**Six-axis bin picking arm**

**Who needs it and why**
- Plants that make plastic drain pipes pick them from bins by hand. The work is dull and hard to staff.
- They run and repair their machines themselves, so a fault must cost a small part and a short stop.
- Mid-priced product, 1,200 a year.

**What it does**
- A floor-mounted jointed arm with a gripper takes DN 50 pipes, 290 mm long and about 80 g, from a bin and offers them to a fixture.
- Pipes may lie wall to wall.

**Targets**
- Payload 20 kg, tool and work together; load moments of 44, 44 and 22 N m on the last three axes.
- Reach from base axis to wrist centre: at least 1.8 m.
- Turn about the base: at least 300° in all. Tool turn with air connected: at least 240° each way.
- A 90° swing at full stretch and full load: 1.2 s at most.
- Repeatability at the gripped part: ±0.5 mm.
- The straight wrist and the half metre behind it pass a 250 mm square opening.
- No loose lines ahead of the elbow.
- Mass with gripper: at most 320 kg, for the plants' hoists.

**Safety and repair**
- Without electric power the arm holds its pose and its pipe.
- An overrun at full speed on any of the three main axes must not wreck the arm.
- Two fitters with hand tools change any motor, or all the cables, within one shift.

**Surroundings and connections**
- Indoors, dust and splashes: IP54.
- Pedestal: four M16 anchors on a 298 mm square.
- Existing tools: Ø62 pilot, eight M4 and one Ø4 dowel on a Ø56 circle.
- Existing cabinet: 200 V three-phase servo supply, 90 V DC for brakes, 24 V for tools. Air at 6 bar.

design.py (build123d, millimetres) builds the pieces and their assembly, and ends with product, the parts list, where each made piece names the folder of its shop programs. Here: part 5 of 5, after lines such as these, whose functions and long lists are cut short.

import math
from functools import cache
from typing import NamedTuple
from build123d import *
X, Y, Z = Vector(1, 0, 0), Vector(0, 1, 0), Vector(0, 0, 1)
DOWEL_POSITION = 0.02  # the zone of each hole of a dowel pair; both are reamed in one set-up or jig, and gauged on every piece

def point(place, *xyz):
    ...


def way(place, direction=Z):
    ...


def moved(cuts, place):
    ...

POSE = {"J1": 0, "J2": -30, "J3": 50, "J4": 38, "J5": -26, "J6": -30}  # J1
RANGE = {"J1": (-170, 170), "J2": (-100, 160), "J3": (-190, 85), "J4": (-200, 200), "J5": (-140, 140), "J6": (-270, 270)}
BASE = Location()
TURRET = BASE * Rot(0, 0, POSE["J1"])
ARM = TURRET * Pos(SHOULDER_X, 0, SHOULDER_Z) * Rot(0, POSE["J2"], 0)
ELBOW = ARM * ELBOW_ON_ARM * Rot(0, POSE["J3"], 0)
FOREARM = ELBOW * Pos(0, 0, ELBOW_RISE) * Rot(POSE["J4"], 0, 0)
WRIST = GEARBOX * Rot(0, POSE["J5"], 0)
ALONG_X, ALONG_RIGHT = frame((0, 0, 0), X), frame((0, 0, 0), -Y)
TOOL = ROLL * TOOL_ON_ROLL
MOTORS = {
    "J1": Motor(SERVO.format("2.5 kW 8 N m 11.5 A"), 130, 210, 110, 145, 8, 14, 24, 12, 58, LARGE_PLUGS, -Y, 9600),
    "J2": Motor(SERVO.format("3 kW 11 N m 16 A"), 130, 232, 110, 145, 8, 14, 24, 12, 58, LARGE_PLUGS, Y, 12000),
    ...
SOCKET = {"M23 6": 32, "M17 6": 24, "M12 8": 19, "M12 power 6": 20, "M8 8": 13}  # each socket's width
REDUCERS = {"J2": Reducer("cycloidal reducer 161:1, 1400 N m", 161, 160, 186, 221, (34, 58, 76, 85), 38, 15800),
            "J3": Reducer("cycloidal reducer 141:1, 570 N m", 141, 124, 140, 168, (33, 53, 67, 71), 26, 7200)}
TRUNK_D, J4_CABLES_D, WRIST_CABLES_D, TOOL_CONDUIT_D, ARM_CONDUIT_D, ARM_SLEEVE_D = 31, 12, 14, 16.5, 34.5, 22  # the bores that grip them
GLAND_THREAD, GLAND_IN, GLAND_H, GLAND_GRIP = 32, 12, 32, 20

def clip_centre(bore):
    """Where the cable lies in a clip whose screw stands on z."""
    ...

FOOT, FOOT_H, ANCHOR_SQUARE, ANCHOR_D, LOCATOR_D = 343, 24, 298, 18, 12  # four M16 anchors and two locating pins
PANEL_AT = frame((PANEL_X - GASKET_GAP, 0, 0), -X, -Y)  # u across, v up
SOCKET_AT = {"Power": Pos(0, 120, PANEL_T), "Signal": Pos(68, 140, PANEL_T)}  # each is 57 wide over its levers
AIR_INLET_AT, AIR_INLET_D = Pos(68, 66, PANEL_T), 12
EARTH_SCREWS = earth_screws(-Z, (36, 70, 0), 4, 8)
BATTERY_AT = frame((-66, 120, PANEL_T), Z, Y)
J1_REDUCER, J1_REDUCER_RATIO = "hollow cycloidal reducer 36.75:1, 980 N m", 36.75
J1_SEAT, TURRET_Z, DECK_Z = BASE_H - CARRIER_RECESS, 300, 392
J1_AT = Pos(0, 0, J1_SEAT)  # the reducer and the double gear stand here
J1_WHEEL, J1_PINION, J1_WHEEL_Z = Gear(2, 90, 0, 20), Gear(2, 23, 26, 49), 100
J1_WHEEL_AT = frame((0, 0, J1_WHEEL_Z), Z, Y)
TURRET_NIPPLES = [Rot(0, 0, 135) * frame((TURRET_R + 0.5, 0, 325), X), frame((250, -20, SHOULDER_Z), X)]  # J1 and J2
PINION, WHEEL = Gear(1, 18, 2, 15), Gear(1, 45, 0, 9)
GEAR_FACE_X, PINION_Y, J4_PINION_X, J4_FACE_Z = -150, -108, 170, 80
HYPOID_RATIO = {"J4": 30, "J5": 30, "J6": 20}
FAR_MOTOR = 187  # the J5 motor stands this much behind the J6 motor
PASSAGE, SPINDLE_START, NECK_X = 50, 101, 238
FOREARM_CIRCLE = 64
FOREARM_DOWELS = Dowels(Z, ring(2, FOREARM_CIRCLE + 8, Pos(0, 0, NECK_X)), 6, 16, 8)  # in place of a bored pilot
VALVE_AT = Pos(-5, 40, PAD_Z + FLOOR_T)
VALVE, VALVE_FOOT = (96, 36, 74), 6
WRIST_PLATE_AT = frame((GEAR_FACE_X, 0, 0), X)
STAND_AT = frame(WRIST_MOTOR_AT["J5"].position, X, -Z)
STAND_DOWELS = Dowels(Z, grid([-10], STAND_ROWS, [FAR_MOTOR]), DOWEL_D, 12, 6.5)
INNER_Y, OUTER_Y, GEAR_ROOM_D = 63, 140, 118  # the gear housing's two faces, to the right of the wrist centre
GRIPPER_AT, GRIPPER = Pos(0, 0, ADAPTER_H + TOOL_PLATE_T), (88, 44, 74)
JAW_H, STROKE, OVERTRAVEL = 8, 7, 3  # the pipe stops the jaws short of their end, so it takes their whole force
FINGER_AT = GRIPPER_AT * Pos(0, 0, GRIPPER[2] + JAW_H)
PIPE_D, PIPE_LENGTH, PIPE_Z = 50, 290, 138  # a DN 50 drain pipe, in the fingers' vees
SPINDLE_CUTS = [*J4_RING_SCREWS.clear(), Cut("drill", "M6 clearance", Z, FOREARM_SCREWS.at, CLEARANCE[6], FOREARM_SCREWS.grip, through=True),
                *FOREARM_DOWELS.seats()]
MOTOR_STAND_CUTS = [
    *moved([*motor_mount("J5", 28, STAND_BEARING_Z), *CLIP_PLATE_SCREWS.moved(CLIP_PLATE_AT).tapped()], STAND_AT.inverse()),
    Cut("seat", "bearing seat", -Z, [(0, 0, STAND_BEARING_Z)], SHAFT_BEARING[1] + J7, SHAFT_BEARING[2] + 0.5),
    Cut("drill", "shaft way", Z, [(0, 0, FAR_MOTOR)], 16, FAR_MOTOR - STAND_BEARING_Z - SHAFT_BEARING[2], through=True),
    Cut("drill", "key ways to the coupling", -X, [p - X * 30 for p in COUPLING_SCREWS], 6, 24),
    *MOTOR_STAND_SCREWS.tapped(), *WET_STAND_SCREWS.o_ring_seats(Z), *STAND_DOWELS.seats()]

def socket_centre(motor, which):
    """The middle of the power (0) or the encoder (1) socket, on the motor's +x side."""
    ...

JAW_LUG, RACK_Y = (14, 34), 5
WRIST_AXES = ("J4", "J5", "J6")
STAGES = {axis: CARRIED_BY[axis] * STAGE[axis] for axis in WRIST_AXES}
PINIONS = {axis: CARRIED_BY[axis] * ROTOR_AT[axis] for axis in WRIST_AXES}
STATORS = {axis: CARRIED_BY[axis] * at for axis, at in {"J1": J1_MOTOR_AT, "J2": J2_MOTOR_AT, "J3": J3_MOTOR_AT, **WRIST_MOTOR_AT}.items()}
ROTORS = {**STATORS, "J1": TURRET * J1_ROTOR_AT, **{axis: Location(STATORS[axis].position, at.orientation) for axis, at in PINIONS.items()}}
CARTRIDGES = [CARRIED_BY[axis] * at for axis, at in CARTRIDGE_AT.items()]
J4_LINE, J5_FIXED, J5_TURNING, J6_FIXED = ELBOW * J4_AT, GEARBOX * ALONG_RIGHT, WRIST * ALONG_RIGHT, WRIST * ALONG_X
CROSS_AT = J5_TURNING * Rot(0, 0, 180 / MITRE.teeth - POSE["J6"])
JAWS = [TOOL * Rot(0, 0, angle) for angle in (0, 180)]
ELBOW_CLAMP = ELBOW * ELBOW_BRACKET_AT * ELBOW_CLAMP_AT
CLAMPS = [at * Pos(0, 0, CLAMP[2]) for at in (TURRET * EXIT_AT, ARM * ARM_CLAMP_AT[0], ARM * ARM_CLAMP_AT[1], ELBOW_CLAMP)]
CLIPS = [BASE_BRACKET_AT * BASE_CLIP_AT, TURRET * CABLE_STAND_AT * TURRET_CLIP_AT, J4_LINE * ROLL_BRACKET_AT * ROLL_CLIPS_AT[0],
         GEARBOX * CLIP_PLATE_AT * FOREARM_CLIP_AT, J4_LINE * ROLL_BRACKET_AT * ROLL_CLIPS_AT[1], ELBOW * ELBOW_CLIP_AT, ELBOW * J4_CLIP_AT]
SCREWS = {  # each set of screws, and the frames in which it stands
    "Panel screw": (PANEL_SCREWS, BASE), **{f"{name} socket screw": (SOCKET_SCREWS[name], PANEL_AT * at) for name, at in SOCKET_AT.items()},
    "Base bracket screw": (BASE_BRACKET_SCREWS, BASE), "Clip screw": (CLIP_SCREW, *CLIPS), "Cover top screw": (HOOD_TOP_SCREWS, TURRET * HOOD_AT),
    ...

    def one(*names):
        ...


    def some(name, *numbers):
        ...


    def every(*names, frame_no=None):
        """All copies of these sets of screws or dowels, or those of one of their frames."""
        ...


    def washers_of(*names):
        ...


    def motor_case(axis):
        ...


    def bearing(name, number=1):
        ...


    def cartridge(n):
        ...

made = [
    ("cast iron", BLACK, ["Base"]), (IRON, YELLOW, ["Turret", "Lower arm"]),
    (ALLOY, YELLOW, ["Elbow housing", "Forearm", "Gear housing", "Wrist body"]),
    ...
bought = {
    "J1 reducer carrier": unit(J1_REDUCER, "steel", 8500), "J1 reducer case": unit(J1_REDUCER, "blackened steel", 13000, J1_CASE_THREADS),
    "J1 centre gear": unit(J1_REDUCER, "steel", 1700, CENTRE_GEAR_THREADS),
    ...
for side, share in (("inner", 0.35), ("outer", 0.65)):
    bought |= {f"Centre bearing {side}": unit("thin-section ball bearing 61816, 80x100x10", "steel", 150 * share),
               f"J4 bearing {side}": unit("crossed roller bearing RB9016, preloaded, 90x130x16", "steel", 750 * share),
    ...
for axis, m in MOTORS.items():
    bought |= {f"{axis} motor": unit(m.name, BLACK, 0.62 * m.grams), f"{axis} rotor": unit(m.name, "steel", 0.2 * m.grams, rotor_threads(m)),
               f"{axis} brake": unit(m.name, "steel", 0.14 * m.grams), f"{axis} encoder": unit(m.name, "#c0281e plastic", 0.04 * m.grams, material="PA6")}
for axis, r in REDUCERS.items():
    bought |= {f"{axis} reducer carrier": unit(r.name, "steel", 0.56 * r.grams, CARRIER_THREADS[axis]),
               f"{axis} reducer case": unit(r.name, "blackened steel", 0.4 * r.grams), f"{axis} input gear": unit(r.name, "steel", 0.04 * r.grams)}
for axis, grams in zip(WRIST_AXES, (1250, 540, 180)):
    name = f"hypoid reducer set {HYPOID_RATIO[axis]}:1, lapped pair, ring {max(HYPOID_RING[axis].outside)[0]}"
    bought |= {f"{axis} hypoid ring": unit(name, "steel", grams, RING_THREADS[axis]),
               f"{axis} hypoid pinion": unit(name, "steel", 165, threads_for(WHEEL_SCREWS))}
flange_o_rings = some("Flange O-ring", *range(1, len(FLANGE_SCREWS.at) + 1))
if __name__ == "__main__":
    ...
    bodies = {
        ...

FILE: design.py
        "forearm": [*one("Forearm", "J4 spindle", "J4 hypoid ring", "J4 ring shim", "J4 bearing inner", "Seal sleeve", "Sleeve O-ring", "Forearm cover",
                         "Forearm gasket", "Guide tube", "Wiper", "Wrist motor plate", "Wrist plate O-ring", "Motor stand", "Clip plate", "Shaft seal",
                         "Gear housing", "Gear cover", "Gear gasket", "Sight glass", "Roller bearing outer", "Clamp ring"),
                    "Lip seal-2", "O-ring 52-2", "Cable clip-2", "Clip screw-4", *some("Shaft bearing outer", 1, 2), *some("Housing dowel", 1, 2),
                    *some("Stand O-ring", 1, 2), *cartridge(2), *cartridge(3), *motor_case("J5"), *motor_case("J6"), *washers_of("Wrist oil plug"),
                    *every("J4 ring screw", "Forearm screw", "Forearm dowel", "Forearm cover screw", "Housing screw", "Band screw", "Wrist plate screw",
                           "Motor stand screw", "Stand dowel", "Clip plate screw", "Gear cover screw", "Wrist oil plug", "Clamp ring screw",
                           "J5 motor screw", "J6 motor screw", "Blanking screw")],
        "wrist": [*one("Wrist body", "J5 hub", "J5 hypoid ring", "J5 ring shim", "J6 shim", "Roller bearing inner", "Flange seal", "J6 cap", "O-ring 90",
                       "O-ring 96"), "Roller bearing outer-2", "Lip seal-3", *some("Cross bearing outer", 1, 2),
                  *every("J5 hub screw", "J5 ring screw", "J5 ring dowel", "J6 cap screw")],
        # The pipe is held by the fingers alone, and is listed with the flange
        "flange": [*one("Flange", "J6 mitre gear", "Tool dowel", "Tool adapter", "Tool gland", "Tool plate", "Gripper body", "Pipe"), "Roller bearing inner-2",
                   *flange_o_rings, *every("Flange screw", "Flange dowel", "Adapter screw", "Tool plate screw", "Gripper screw", "Gripper dowel")],
        **{f"jaw {n}": [jaw, f"Finger-{n}", *every("Finger screw", "Finger dowel", frame_no=n)]
           for n, jaw in enumerate(one("Gripper jaw", "Second jaw"), 1)},
        "gripper pinion": one("Gripper pinion"),
        "J1 double gear": [*one("J1 centre gear", "J1 wheel"), *some("Centre bearing inner", 1, 2), *every("J1 wheel screw")],
        "J1 rotor": one("J1 rotor", "J1 pinion", "J1 end plate", "J1 pinion screw", "Motor key"),
        "J2 rotor": [*one("J2 rotor", "J2 input gear", "J2 input screw"), "Motor key-2"],
        "J3 rotor": one("J3 rotor", "J3 input gear", "J3 input screw", "J3 key"),
        "J6 cross shaft": [*one("Cross shaft", "J6 hypoid ring", "Cross spacer", "Cross end plate", "Cross shaft screw"),
                           *some("Cross bearing inner", 1, 2), *some("Cross shim", 1, 2)]}
    for n, axis in enumerate(WRIST_AXES, 1):
        bodies[f"{axis} pinion shaft"] = [f"{axis} hypoid pinion-1", *some("Pinion bearing inner", 2 * n - 1, 2 * n),
                                          *[f"{name}-{n}" for name in ("Pinion spacer", "Wrist wheel", "Wheel key", "Wheel end plate", "Wheel screw")]]
        bodies[f"{axis} rotor"] = [f"{axis} rotor-1", *[f"{name}-{n}" for name in ("Wrist pinion", "Pinion key", "Pinion end plate", "Pinion screw")]]
    bodies["J5 rotor"] += [*one("Drive shaft", "Coupling"), *some("Shaft bearing inner", 1, 2), *some("Pinion key", 4, 5)]

    # Seals and dowels are drawn at their fitted size
    pressed = {
        "Base-1": one("J1 buffer"), "J1 reducer carrier-1": one("Centre bearing outer"), "J1 centre gear-1": some("Centre bearing inner", 1, 2),
        "Turret-1": one("Tube seal"), "J4 cover-1": one("Lip seal"), "Lower arm-1": every("J3 block dowel"),
        "Elbow housing-1": ["Nose seal-1", *some("J4 plate dowel", 1, 2), *every("Sleeve dowel")], "J4 spindle-1": every("Forearm dowel"),
        "Guide tube-1": one("Wiper"),
        "Wrist motor plate-1": one("Shaft bearing outer", "Shaft seal"), "Drive shaft-1": some("Shaft bearing inner", 1, 2),
        "Motor stand-1": ["Shaft bearing outer-2", *every("Stand dowel")],
        "Gear housing-1": ["Lip seal-2", *some("Housing dowel", 1, 2)],
        "J5 hub-1": ["Roller bearing inner-1", *some("Cross bearing outer", 1, 2), *every("J5 ring dowel")],
        "Cross shaft-1": some("Cross bearing inner", 1, 2), "Wrist body-1": one("Flange seal"), "J6 cap-1": ["Lip seal-3"],
        "J6 mitre gear-1": ["Roller bearing inner-2"], "Flange-1": every("Flange dowel"), "Tool adapter-1": every("Gripper dowel"),
        "Gripper jaw-1": every("Finger dowel", frame_no=1), "Second jaw-1": every("Finger dowel", frame_no=2),
        **{f"Pinion cartridge-{n}": some("Pinion bearing outer", 2 * n - 1, 2 * n) for n in (1, 2, 3)},
        **{f"{axis} hypoid pinion-1": some("Pinion bearing inner", 2 * n - 1, 2 * n) for n, axis in enumerate(WRIST_AXES, 1)}}

    # ------------------------------------------------------------ axes, gearing and drives
    def hinge(name, on, moves, place, direction=Z):
        limits = {"range": [end - POSE[name] for end in RANGE[name]]} if name in RANGE else {}
        return {"name": name, "type": "hinge", "on": on, "moves": moves, "at": place.position, "axis": way(place, direction), **limits}

    def geared(follows, drive, ratio, *between, **more):
        return {"follows": follows, "drive": drive, "ratio": ratio, "between": between, **more}

    carrier = {"J1": "turret", "J2": "turret", "J3": "elbow", "J4": "elbow", "J5": "forearm", "J6": "forearm"}
    joints = [
        hinge("J1", "base", "turret", Pos(0, 0, TURRET_Z)), hinge("J2", "turret", "lower arm", ARM, Y), hinge("J3", "lower arm", "elbow", ELBOW, Y),
        hinge("J4", "elbow", "forearm", J4_LINE * Pos(0, 0, J4_PINION_X)), hinge("J5", "forearm", "wrist", WRIST, Y),
        hinge("J6", "wrist", "flange", TOOL),
        *[{"name": name, "type": "slide", "on": "flange", "moves": f"jaw {n}", "at": point(at * FINGER_AT, 26, 0, -JAW_H), "axis": way(at, X),
           "range": [0, STROKE]} for n, (name, at) in enumerate(zip(("grip", "second jaw"), JAWS), 1)],
        hinge("gripper pinion", "flange", "gripper pinion", TOOL * GRIPPER_AT * Pos(0, 0, GRIPPER[2] - 21)),
        hinge("J1 double gear", "turret", "J1 double gear", J1_AT * J1_WHEEL_AT),
        hinge("J6 cross shaft", "wrist", "J6 cross shaft", CROSS_AT * Pos(0, 0, INNER_Y)),
        *[hinge(f"{axis} pinion shaft", carrier[axis], f"{axis} pinion shaft", at) for axis, at in zip(WRIST_AXES, CARTRIDGES)],
        *[hinge(f"{axis} rotor", carrier[axis], f"{axis} rotor", at) for axis, at in ROTORS.items()]]
    couples = [
        geared("J1 double gear", "J1", -J1_REDUCER_RATIO, *one("J1 centre gear", "J1 reducer carrier"), unit=True),
        geared("J1 rotor", "J1 double gear", J1_WHEEL.teeth / J1_PINION.teeth, *one("J1 pinion", "J1 wheel")),
        geared("J2 rotor", "J2", REDUCERS["J2"].ratio, *one("J2 input gear", "J2 reducer case"), unit=True),
        geared("J3 rotor", "J3", -REDUCERS["J3"].ratio, *one("J3 input gear", "J3 reducer case"), unit=True),
        # The J6 pinion and rotor follow the sum of J6 and J5, as the drive's "with" says; the couples give J6's share
        geared("J6 cross shaft", "J6", -1, *one("Cross shaft", "J6 mitre gear")),
        *[geared(f"{axis} pinion shaft", drive, HYPOID_RATIO[axis], *one(f"{axis} hypoid pinion", f"{axis} hypoid ring"), unit=True)
          for axis, drive in zip(WRIST_AXES, ("J4", "J5", "J6 cross shaft"))],
        *[geared(f"{axis} rotor", f"{axis} pinion shaft", -WHEEL.teeth / PINION.teeth, f"Wrist pinion-{n}", f"Wrist wheel-{n}")
          for n, axis in enumerate(WRIST_AXES, 1)],
        geared("gripper pinion", "grip", -math.degrees(1 / RACK_Y), *one("Gripper pinion", "Gripper jaw"), unit=True),
        geared("second jaw", "gripper pinion", -math.radians(RACK_Y), *one("Second jaw", "Gripper pinion"), unit=True)]
    # N m rated and peak, degrees a second: the motor's torque times the ratio, within the reducer's rating.
    # The cycloidal trains pass 0.8 of it and the hypoid trains two thirds.
    # Rated torque is for the whole cycle. Top speed, up to 4700 rpm, lies in the motors' intermittent range and lasts under a second a move.
    # The controller keeps the sum of J5's and J6's speeds within J6's, J3's speed within what its stop pin can take,
    # and J5's peak torque below J4's, as its hypoid pair is smaller. That pair still has to be checked for the rated 75 N m.
    ratings = {"J1": (920, 2000, 195), "J2": (1400, 2650, 175), "J3": (570, 1100, 150), "J4": (75, 180, 360), "J5": (75, 150, 360), "J6": (30, 70, 550)}
    drives = [{"joint": axis, "by": one(f"{axis} motor", f"{axis} rotor"), "rated": rated, "peak": peak, "speed": speed, "brake": True,
               **({"with": "J5"} if axis == "J6" else {})} for axis, (rated, peak, speed) in ratings.items()]
    drives.append({"joint": "grip", "by": one("Gripper body", "Gripper jaw"), "rated": 200, "peak": 200, "speed": 100})

    # ------------------------------------------------------------ order of assembly
    def put(copies, direction=None, travel=150):
        step = {"put": [copies] if isinstance(copies, str) else copies}
        return step | {"from": direction, "travel": travel} if direction else step

    def stack(direction, *copies, travel=150):
        return [put(copy, direction, travel) for copy in copies]

    def drive(name, frame_no=None, travel=120):
        screws, *frames = SCREWS[name]
        return put(every(name, frame_no=frame_no), way(frames[(frame_no or 1) - 1], screws.out), travel)

    def drive_on_washers(name):
        return [drive(name) | {"put": washers_of(name)}, drive(name)]

    def clipped(clip, number, *path):
        return [{"put": [clip], "path": path or [way(CLIPS[number - 1]) * 220]}, drive("Clip screw", number, 220)]

    def bench(name, steps, direction, travel=200):
        """Built aside, then offered up as one."""
        return [{"group": name, "steps": steps}, put(f"@{name}", direction, travel)]

    def motor_steps(axis, key, on_shaft, o_ring=()):
        out = way(ROTORS[axis])
        steps = [put([*motor_case(axis), f"{axis} rotor-1"]), put(key, way(ROTORS[axis], X), 80), *stack(out, *o_ring, *on_shaft)]
        return [*bench(f"{axis} motor with gear", steps, -out), drive(f"{axis} motor screw", travel=220)]

    def cartridge_steps(n, axis):
        at = STAGES[axis]
        back = -way(at)
        steps = [put(f"{axis} hypoid pinion-1"), *stack(back, bearing("Pinion", 2 * n), f"Pinion spacer-{n}", f"Pinion cartridge-{n}",
                                                        bearing("Pinion", 2 * n - 1)),
                 put(f"Wheel key-{n}", way(at, X), 40), put(f"Shim-{n}", -back)]
        return [*bench(f"{axis} cartridge", steps, back), drive("Cartridge screw", n),
                *stack(back, f"Wrist wheel-{n}", f"Wheel end plate-{n}"), drive("Wheel screw", n)]

    ahead, above, gear_side, nose = way(ELBOW, X), way(ELBOW), way(J5_FIXED), way(TOOL)
    wrist_steps = [
        put("Wrist body-1"), *stack(nose, *one("Flange seal", "J6 shim")),
        *bench("flange with gear", [put("J6 mitre gear-1"), *stack(nose, bearing("Roller", 2), flange_o_rings),
                                    *bench("flange", [put("Flange-1"), put(every("Flange dowel"), -nose)], nose),
                                    drive("Flange screw")], nose),
        *stack(nose, *one("O-ring 96", "J6 cap")), drive("J6 cap screw"), put("Lip seal-3", nose), put("O-ring 90-1", gear_side),
        # The first bearing is pressed into the bare hub by its outer ring; a tube through the hub backs its inner ring as the shaft goes in.
        *bench("hub with cross shaft", [put("J5 hub-1"), put(bearing("Cross"), -gear_side),
                                        *bench("cross shaft", [put("Cross shaft-1"), put("Cross shim-1", gear_side)], -gear_side),
                                        *stack(gear_side, "Cross spacer-1", bearing("Cross", 2))], gear_side), drive("J5 hub screw")]
    wrist_unit_steps = [
        put("Gear housing-1"), put("Lip seal-2", -gear_side), *stack(gear_side, bearing("Roller"), "Clamp ring-1"), drive("Clamp ring screw"),
        *bench("wrist", wrist_steps, -gear_side), *stack(gear_side, every("J5 ring dowel"), *one("J5 ring shim", "J5 hypoid ring")), drive("J5 ring screw"),
        *stack(gear_side, "Cross shim-2", *one("J6 hypoid ring", "Cross end plate")), drive("Cross shaft screw"),
        *cartridge_steps(2, "J5"), *cartridge_steps(3, "J6"),
        *stack(gear_side, *one("Gear gasket", "Gear cover", "Sight glass")), drive("Gear cover screw"), *drive_on_washers("Wrist oil plug"),
        put(some("Housing dowel", 1, 2), -ahead),
        *bench("motor plate", [put("Wrist motor plate-1"), *stack(ahead, "Shaft seal-1", bearing("Shaft")), put("Drive shaft-1", -ahead),
                               put(some("Pinion key", 2, 5), way(PINIONS["J5"], X), 80),
                               *stack(ahead, "Wrist pinion-2", "Pinion end plate-2", "Pinion screw-2"),
                               *motor_steps("J6", "Pinion key-3", ["Wrist pinion-3", "Pinion end plate-3", "Pinion screw-3"], ["O-ring 52-2"]),
                               *bench("motor stand", [put("Motor stand-1"), put([*every("Stand dowel"), *some("Stand O-ring", 1, 2)], ahead)], -ahead),
                               drive("Motor stand screw"), *stack(-ahead, bearing("Shaft", 2), "Coupling-1"),
                               put("Wrist plate O-ring-1", ahead)], -ahead),
        drive("Wrist plate screw", travel=220), *motor_steps("J5", "Pinion key-4", [])]
    elbow_steps = [
        put("Elbow housing-1"), *stack(-ahead, "Nose seal-1", every("Sleeve dowel"), "J4 bearing sleeve-1", bearing("J4"), "J4 clamp ring-1", travel=340),
        drive("J4 clamp screw", travel=340),
        *bench("spindle", [put("J4 spindle-1"), *stack(ahead, every("Forearm dowel"), *one("J4 ring shim", "J4 hypoid ring")),
                           drive("J4 ring screw")], -ahead, 340),
        *stack(ahead, *one("Sleeve O-ring", "Seal sleeve")),
        *bench("J4 cover with seals", [put("J4 cover-1"), *stack(ahead, *one("Lip seal", "O-ring 170"))], -ahead, 240),
        drive("J4 cover screw"), *drive_on_washers("J4 oil plug"), *cartridge_steps(1, "J4"),
        *stack(-above, some("J4 plate dowel", 1, 2), "J4 plate O-ring-1", "J4 motor plate-1", travel=200), drive("J4 plate screw"),
        *motor_steps("J4", "Pinion key-1", one("Wrist pinion", "Pinion end plate", "Pinion screw"), one("O-ring 52")),
        put(["Buffer-1", "Elbow bracket-1"], -Y), drive("J3 buffer screw"), drive("Elbow bracket screw"), put("Grease nipple-3", -above)]
    arm_steps = [
        put("Lower arm-1"),
        *[step for axis, outer, inner in (("J2", "O-ring 187-1", "O-ring 112-4"), ("J3", "O-ring 141-1", "O-ring 82-1")) for step in (
            *bench(f"{axis} reducer", [put(one(f"{axis} reducer case", f"{axis} reducer carrier")), put(outer, -Y), put(inner, Y)], Y),
            drive(f"{axis} case screw"), *drive_on_washers(f"{axis} grease plug"))],
        *stack(Y, every("J3 block dowel"), one("Stop block", "J3 stop block")), drive("Stop block screw"), drive("J3 block screw")]
    panel_steps = [
        put("Connector panel-1"), put(one("Power socket", "Signal socket", "Air inlet", "Battery case"), -X),
        drive("Power socket screw"), drive("Signal socket screw"), drive("Battery screw"), put("Inlet nut-1", X),
        *stack(X, *one("Earth contact washer", "Earth washer", "Earth spring washer")), drive("Earth screw")]
    order = [
        *bench("base", [put("Base-1"), put("Base bracket-1", -Z, 220), drive("Base bracket screw"), put("Base floor-1", -Z), drive("Base floor screw")], None),
        *stack(Z, *one("J1 buffer", "Cable tube", "Base earth contact washer", "Base earth washer", "Base earth spring washer")),
        drive("Base earth screw"), *drive_on_washers("J1 drain plug"),
        *bench("J1 reducer", [put(one("J1 reducer carrier", "J1 reducer case")), put(one("O-ring 75", "O-ring 112", "O-ring 160"), -Z),
                              put("O-ring 226-1", Z)], Z),
        drive("J1 carrier screw", travel=200),
        *bench("double gear", [put("J1 centre gear-1"), put("J1 wheel-1", Z), drive("J1 wheel screw"), put(bearing("Centre"), -Z),
                               put(bearing("Centre", 2), Z)], Z), put("Centre wave spring-1", Z),
        *bench("turret", [put("Turret-1"), put(one("Tube seal", "Stop dog"), -Z), drive("Dog screw"), put(some("Eyebolt", 1, 2), Z)], Z),
        drive("Turret screw"), *drive_on_washers("J1 grease plug"), put(some("J2 buffer", 1, 2), -Y), drive("J2 buffer screw"),
        *[put(f"Grease nipple-{n}", way(TURRET * at)) for n, at in enumerate(TURRET_NIPPLES, 1)],
        *stack(Z, *one("Cover floor", "Cable stand"), travel=300), drive("Floor screw"), drive("Cable stand screw"),
        *motor_steps("J1", "Motor key-1", one("J1 pinion", "J1 end plate", "J1 pinion screw"), ["O-ring 112-2"]),
        *bench("lower arm", arm_steps, -Y), drive("J2 carrier screw"),
        *motor_steps("J2", "Motor key-2", one("J2 input gear", "J2 input screw"), ["O-ring 112-3"]),
        *bench("elbow", elbow_steps, Y), *drive_on_washers("J3 carrier screw"),
        *motor_steps("J3", "J3 key-1", one("J3 input gear", "J3 input screw"), ["O-ring 82-2"]),
        put("Forearm-1", ahead), drive("Forearm screw", travel=200),
        *stack(ahead, *one("Guide tube", "Wiper"), travel=200), *bench("wrist unit", wrist_unit_steps, ahead, 360),
        drive("Band screw"), drive("Housing screw", travel=100),
        put("Valve plate-1", above, 300), drive("Valve plate screw"), put(one("Valve", "Valve coil"), above, 300), drive("Valve screw"),
        put("Tool dowel-1", nose), *bench("adapter", [put("Tool adapter-1"), put("Tool gland-1", -nose), put(every("Gripper dowel"), nose)], nose),
        drive("Adapter screw"), put("Roll bracket-1", -ahead), drive("Bracket screw"), *clipped("Conduit clip-1", 5),
        *bench("gripper", [put(one("Gripper body", "Gripper pinion", "Gripper jaw", "Second jaw")), put("Tool plate-1", -nose), drive("Gripper screw"),
                           *stack(nose, every("Finger dowel"), some("Finger", 1, 2)), drive("Finger screw", travel=180)], nose),
        drive("Tool plate screw"),
        put("Clamp shell-1", way(CLAMPS[0])), put(["Clamp shell-3", "Upper clamp shell-1"], -Y), put("Upper clamp shell-3", way(ELBOW_CLAMP)),
        put("Panel gasket-1", -X), *[{"put": [copy], "path": [Y * 90, X * -260]} for copy in one("Trunk clip", "Clip screw")],
        *clipped("Trunk clip-2", 2, Y * -20, X * -220), *clipped("Cable clip-1", 3), *clipped("J4 clip-1", 7),
        *clipped("Elbow clip-1", 6, above * 12, Y * -160),
        {"group": "forearm clip", "steps": [put("Clip plate-1"), *clipped("Cable clip-2", 4)]},
        {"put": ["@forearm clip"], "path": [gear_side * 47, way(FOREARM) * 8, gear_side * 80]}, drive("Clip plate screw"),
        put("Upper clamp shell-4", way(ELBOW_CLAMP)), drive("Elbow clamp screw"),
        *bench("panel", panel_steps, -X), drive("Panel screw"),
        put("Clamp shell-2", way(CLAMPS[0])), drive("Exit clamp screw"),
        *stack(-Y, ["Clamp shell-4", "Upper clamp shell-2"], "Arm cover-1"), drive("Arm cover screw"),
        *stack(-X, *some("Cell", 1, 2, 3, 4), "Battery lid-1"), drive("Lid screw"),
        put("Turret cover-1", Z, 280), drive("Turret cover screw"), drive("Cover top screw"), put("Elbow cover-1", Y, 220), drive("Elbow cover screw"),
        put("Motor guard-1", ahead), drive("Guard screw"), *stack(gear_side, *one("Forearm gasket", "Forearm cover")), drive("Forearm cover screw"),
        drive("Blanking screw"), put("Pipe-1", way(TOOL, Y), PIPE_LENGTH)]  # in use the open jaws close on the pipe

    # ------------------------------------------------------------ wiring inside the covers
    # All supplies and drivers stand in the controller's cabinet; the wiring ends at the two sockets of the base.
    #   200 V three-phase from the six-axis amplifier, power socket: one channel and one jacketed torsion cable a motor, amps as in WINDINGS.
    #   J1 to J3 peak at 25, 30 and 13 A, on the socket's 40 A pins; the wrist motors peak under 8 A, on its 16 A pins.
    #   90 V from the amplifier's brake outputs, power socket: two more cores of each motor's cable, 0.3 A. A brake without current holds.
    #   5 V and serial data from the amplifier's encoder inputs, signal socket: one screened cable an encoder, 0.15 A, its screen landed at both ends.
    #   6 V from the four cells in the base, through the fuse in their case, keeps the encoders' turn counts: two splices feed a pair in each such cable.
    #   24 V from the robot output, signal socket: the valve's coil, 0.1 A. Air at 6 bar: inlet, valve, two hoses, gripper.
    #   Without current the valve's spring keeps the jaws shut.
    #   The harness is finished and tested on the bench. J1 twists it by 175 degrees a metre of free length each way, and J4 by 280.
    #   The stop buttons on the cabinet and the pendant open both contactors ahead of the amplifier and cut the brake supply.
    TORSION = "torsion robot cable for 360 deg/m"
    WINDINGS = {"J1": (4, 11.8, 11.5), "J2": (4, 11.8, 16), "J3": (1, 7.6, 7),
                "J4": (0.5, 6.2, 3), "J5": (0.5, 6.2, 3), "J6": (0.5, 6.2, 2)}  # mm2 a phase, the cable's diameter, rated amps
    PHASES, BRAKE_CORES = (("U", "red"), ("V", "white"), ("W", "black")), (("BK+", "yellow"), ("BK-", "blue"))
    # Each motor plug has five contacts and an earth contact, which is bonded to its shell: the third of an M23 insert, the last of the others.
    EARTH_THIRD, EARTH_LAST = (1, 2, 6, 3, 4, 5), (1, 2, 3, 6, 4, 5)  # the contacts of U, V, W, PE, BK+ and BK-
    MOTOR_PINS = {"M23 6": EARTH_THIRD, "M17 6": EARTH_LAST, "M12 power 6": EARTH_LAST}
    ENCODER_CORES = (("+5V", "red", 0.15), ("0V", "black", 0.15), ("{} SD", "blue", 0.01), ("{} SDN", "violet", 0.01), ("screen", "green", 0))
    BACKUP_CORES = (("+6V", "orange", 0.005), ("BAT0V", "grey", 0.005))

    def end(on, by, place, at, out, **more):
        return {"on": on, "by": by, "at": point(place, at), "out": way(place, out), **more}

    def motor_plug(axis, which):
        motor = MOTORS[axis]
        mouth = socket_centre(motor, which) + motor.mouth * (SOCKET[motor.plugs[which]] / 2)
        return end(f"{axis} {('motor', 'encoder')[which]}-1", motor.plugs[which], STATORS[axis], mouth, motor.mouth,
                   row=way(STATORS[axis], X.cross(motor.mouth)), keyed=f"marked {axis}, and cut to reach this motor only")

    def motor_cable(k, axis):
        size, d, amps = WINDINGS[axis]
        cores = [[f"{axis} {net}", 4 * k + pin, colour, amps] for pin, (net, colour) in enumerate(PHASES, 1)]
        cores += [["PE", 4 * k + 4, "green-yellow", 0]]
        cores += [[f"{axis} {net}", 24 + 2 * k + pin, f"{colour} 0.34 mm2", 0.3] for pin, (net, colour) in enumerate(BRAKE_CORES, 1)]
        return {"kind": f"4x{size} + 2x0.34 PUR 600 V {TORSION}", "d": d, "from": "power", "to": f"{axis} motor",
                "cores": [[net, str(a), str(b), *rest] for (net, a, *rest), b in zip(cores, MOTOR_PINS[MOTORS[axis].plugs[0]])]}

    def hold(place, at, along, **by):
        return {**by, "at": point(place, at), "along": way(place, along)}

    def in_clip(clip, number, bore):
        return hold(CLIPS[number - 1], clip_centre(bore), Y, by=clip)

    def led(place, *points):
        return [point(place, p) for p in points]

    def covered(cover, *via):
        return {"via": via, "cover": cover}

    VALVE_ON_ARM, back = ELBOW * VALVE_AT, -VALVE[0] / 2
    arm_harness = {
        "name": "Arm", "after": "Panel gasket-1",
        "ends": {**{name.lower(): end("Connector panel-1", f"heavy-duty {pins}", PANEL_AT * SOCKET_AT[name], (0, 0, -10), -Z, drawn=f"{name} socket-1",
                                      amps=amps, keyed="housings of two sizes") for name, pins, amps in (("Power", 37, 40), ("Signal", 42, 10))},
                 "inlet": end("Air inlet-1", "fitting", PANEL_AT * AIR_INLET_AT, (0, 0, -16), -Z),
                 "earth": end("Earth screw-1", "ring M4", PANEL_AT, EARTH_SCREWS.at[0], Y, row=X),
                 "cells": end("Battery case-1", "solder", PANEL_AT * BATTERY_AT, (0, 0, -8), -Z, row=Y, pitch=8),
                 "jackets": hold(BASE, (-122, -64, 136), X, by="strip"),
                 **{f"{net} splice": hold(BASE, (-146, y, 172), -Y, by="splice") for (net, *_), y in zip(BACKUP_CORES, (30, -5))},
                 **{f"{axis} {name}": motor_plug(axis, which) for axis in MOTORS for which, name in enumerate(("motor", "encoder"))},
                 "coil": end("Valve coil-1", "screw", VALVE_ON_ARM, (back - 33, 14, 76), Y, row=way(ELBOW, X), pitch=4),
                 "valve": end("Valve-1", "fitting", VALVE_ON_ARM, (0, VALVE[1] / 2, 30), Y)},
        "holds": {"panel fork": hold(BASE, (-54, -82, 86), (1, -0.5, -0.3)),
                  "base clip": in_clip("Trunk clip-1", 1, TRUNK_D), "turret clip": in_clip("Trunk clip-2", 2, TRUNK_D),
                  "turret fork": hold(TURRET, (-60, -4, 630), -X),
                  "J2 fork": hold(TURRET, (-10, 192, 618), X),
                  **{f"clamp {n}": hold(at, (0, 0, 0), Y, by=shell)
                     for n, (at, shell) in enumerate(zip(CLAMPS, some("Clamp shell", 1, 3) + some("Upper clamp shell", 1, 3)), 1)},
                  "elbow clip": in_clip("Elbow clip-1", 6, ARM_SLEEVE_D), "elbow fork": hold(ELBOW, (64, 66, 141), Y),
                  "J4 clip": in_clip("J4 clip-1", 7, J4_CABLES_D),
                  "roll clip": in_clip("Cable clip-1", 3, WRIST_CABLES_D), "forearm clip": in_clip("Cable clip-2", 4, WRIST_CABLES_D)},
        "runs": [["power", 148, "panel fork"], ["signal", 40, "jackets", 97, "panel fork"], ["inlet", 108, "panel fork"], ["earth", 70, "power"],
                 ["cells", 80, "+6V splice", 37, "BAT0V splice", 85, "jackets"],
                 covered("braid", "panel fork", 56, "base clip",
                         970, *led(BASE, (70, -68, 70), (100, 0, 58), (65, 76, 48), (-12, 94, 44), (-64, 48, 54), (-42, 2, 100), (-4, -4, 180), (0, 0, 400)),
                         "turret clip", 98, "turret fork", 315, *led(TURRET, (-132, -8, 560), (-128, -25, 465)), "clamp 1"),
                 ["turret fork", 168, *led(TURRET, (-112, -26, 592), (-94, -12, 545)), "J1 motor"],
                 ["turret fork", 260, *led(TURRET, (-118, 0, 614), (-98, 28, 590)), "J1 encoder"],
                 covered("braid", "turret fork", 310, *led(TURRET, (-125, 50, 628), (-105, 140, 624)), "J2 fork"),
                 ["J2 fork", 82, "J2 motor"], ["J2 fork", 130, "J2 encoder"],
                 covered("grey conduit 26", "clamp 1", 840, *led(TURRET, (-118, -185, 385), (-62, -245, 322), (23, -280, 298), (111, -285, 362),
                                                                 (155, -255, 479), (120, -238, 590)), "clamp 2"),
                 covered("grey sleeve", "clamp 2", 373, "clamp 3",
                         750, *led(ARM, (-20, -270, 740), (-10, -360, 765), (75, -385, 745), (200, -315, 705), (258, -195, 708)), "clamp 4"),
                 covered("braid", "clamp 4", 170, *led(ELBOW, (95, -66, 140)), "elbow clip", 55, "elbow fork"),
                 ["elbow fork", 115, "J3 motor"], ["elbow fork", 165, "J3 encoder"],
                 covered("braid", "elbow fork", 155, *led(ELBOW, (85, 105, 148), (130, 92, 152)), "J4 clip"),
                 ["J4 clip", 115, *led(ELBOW, (166, 68, 62)), "J4 motor"], ["J4 clip", 165, *led(ELBOW, (176, 68, 58)), "J4 encoder"],
                 ["elbow fork", 225, *led(ELBOW, (35, 112, 156), (-55, 104, 178)), "coil"],
                 ["elbow fork", 135, *led(ELBOW, (32, 108, 137)), "valve"],
                 covered("braid", "elbow fork", 265, *led(ELBOW, (44, 116, 166), (6, 100, 222), (-4, 48, 250)), "roll clip",
                         715, *led(FOREARM, (300, 6, 10), (520, 8, 0), (630, 4, -12), (682, -28, -22)), "forearm clip"),
                 ["forearm clip", 95, "J5 motor"], ["forearm clip", 171, *led(FOREARM, (690, -122, 2), (660, -120, 32)), "J5 encoder"],
                 ["forearm clip", 73, "J6 motor"], ["forearm clip", 63, "J6 encoder"]],
        "wires": [["PE", "power.37", "earth.1", "4 mm2 flex green-yellow"],
                  *[[net.format(axis), f"signal.{5 * k + pin}", f"jackets.{7 * k + pin}", f"AWG26 flex {colour}", amps]
                    for k, axis in enumerate(MOTORS) for pin, (net, colour, amps) in enumerate(ENCODER_CORES, 1)],
                  *[[net, f"{net} splice.1", to, f"AWG26 flex {colour}", amps] for pin, (net, colour, amps) in enumerate(BACKUP_CORES, 1)
                    for to in (f"cells.{pin}", *[f"jackets.{7 * k + 5 + pin}" for k in range(len(MOTORS))])]],
        "cables": [*[motor_cable(k, axis) for k, axis in enumerate(MOTORS)],
                   *[{"kind": f"6x0.14 screened twisted-pair {TORSION}, with drain wire", "d": 5, "from": "jackets", "to": f"{axis} encoder",
                      "cores": [[net.format(axis), str(7 * k + pin), str(pin), colour, amps]
                                for pin, (net, colour, amps) in enumerate(ENCODER_CORES + BACKUP_CORES, 1)]} for k, axis in enumerate(MOTORS)],
                   {"kind": f"2x0.25 {TORSION}", "d": 3.8, "from": "signal", "to": "coil",
                    "cores": [["GRIP+", "41", "1", "brown", 0.1], ["GRIP-", "42", "2", "blue", 0.1]]},
                   {"kind": "PU hose 6x4", "d": 6, "from": "inlet", "to": "valve"}]}
    PORTS = {"open": -8, "close": 8}
    tool_harness = {  # The conduit turns in its swivel gland, so J4 and J6 twist only the two hoses, over its whole length.
        "name": "Gripper air", "after": "Adapter screw-1",
        "ends": {**{f"valve {name}": end("Valve-1", "fitting", VALVE_ON_ARM, (-20 + 2 * aside, 0, VALVE[2]), Z) for name, aside in PORTS.items()},
                 **{f"gripper {name}": end("Gripper body-1", "fitting", TOOL * GRIPPER_AT, (aside, 0, 0), -Z) for name, aside in PORTS.items()}},
        "holds": {"roll clip": in_clip("Conduit clip-1", 5, TOOL_CONDUIT_D), "tool gland": hold(TOOL, (0, 0, -GLAND_GRIP), Z, by="Tool gland-1")},
        "runs": [["valve open", 150, "roll clip"], ["valve close", 130, "roll clip"],
                 covered("conduit 12", "roll clip", 1135, *led(FOREARM, (500, 10, 0), (780, 0, 0), (900, 0, 0)), *led(WRIST, (20, 0, 0)), "tool gland"),
                 *[["tool gland", 102, f"gripper {name}"] for name in PORTS]],
        "cables": [{"kind": "blue PU hose 4x2.5", "d": 4, "from": f"valve {name}", "to": f"gripper {name}"} for name in PORTS]}
    harnesses = [arm_harness, tool_harness]

    dowelled = {"J4 spindle": SPINDLE_CUTS, "Motor stand": MOTOR_STAND_CUTS,
                "Forearm": moved(FOREARM_DOWELS.holes(), ALONG_X), "Wrist motor plate": moved(STAND_DOWELS.holes(), WRIST_PLATE_AT.inverse() * STAND_AT)}
    tolerances = {name: {"features": [{"at": Vector(p) - cut.out * cut.depth / 2, "size": "H7", "position": DOWEL_POSITION}
                                      for cut in cuts if cut.name == "dowel holes" for p in cut.at]} for name, cuts in dowelled.items()}
    # The two long pieces are measured from the face that they seat on and its dowel holes.
    for name, face in {"Forearm": (NECK_X, 0, FOREARM_CIRCLE / 2 + 8), "Motor stand": (-19, 0, FAR_MOTOR)}.items():
        tolerances[name]["datums"] = [face, *[hole["at"] for hole in tolerances[name]["features"]]]

    product = {
        "name": "Six-axis bin picking arm",
        "yearly": 1200,
        "pieces": {**{name: {"folder": name.lower().replace(" ", "_"), "material": material, "finish": finish}
                      for material, finish, names in made for name in names}, **bought},
        "bodies": bodies,
        "joins": [[copy, seat, "press"] for seat, copies in pressed.items() for copy in copies]
        + [[*one("Guide tube", "Forearm"), "glue"], [*one("J4 bearing sleeve", "Elbow housing"), "glue"],
           [*one("Coupling", "Drive shaft"), "clamp"], [*one("Coupling", "J5 rotor"), "clamp"]],
        "joints": joints,
        "couples": couples,
        "drives": drives,
        "tools": [{"on": "Flange-1", "at": TOOL.position, "payload_kg": 20}],  # tool and work together, within the wrist moments of spec
        "order": order,
        "harnesses": harnesses,
        "tolerances": tolerances,
        "show": [{"move": {"J1": -110, "J2": 30, "J3": -35, "J4": -38, "J5": 100, "J6": 30}, "seconds": 1.4},  # over the bin
                 {"move": {"J2": 58, "J3": -42, "J5": 80, "J6": 120}, "seconds": 0.9},  # down to the pile
                 {"move": {"grip": STROKE}, "seconds": 0.3}, {"move": {"grip": 0}, "seconds": 0.3},
                 {"move": {"J2": 25, "J3": -45, "J5": 110}, "seconds": 0.8},  # lift the pipe out
                 {"move": {"J1": 65, "J2": 45, "J3": -50, "J4": 60, "J5": -30, "J6": -150}, "seconds": 1.6},  # offer it to the fixture
                 {"move": dict.fromkeys(POSE, 0), "seconds": 1.2}],
        "stands": False,
        "mounted": ["Base-1"],
        "spec": {"grams": 253000,
                 "ip": 54, "mates": [["Flange-1", "PCD 56"], ["Base-1", f"holes {ANCHOR_SQUARE}"]],
                 "loads": [{"joint": axis, "newton_metres": moment} for axis, moment in zip(WRIST_AXES, (44, 44, 22))],
                 "flows": [{"of": "air", "bar": 6, "in": point(PANEL_AT * AIR_INLET_AT, 0, 0, 10),
                            "out": point(TOOL * GRIPPER_AT, PORTS["close"], 0, -1), "bore": 2.5}]},
    }
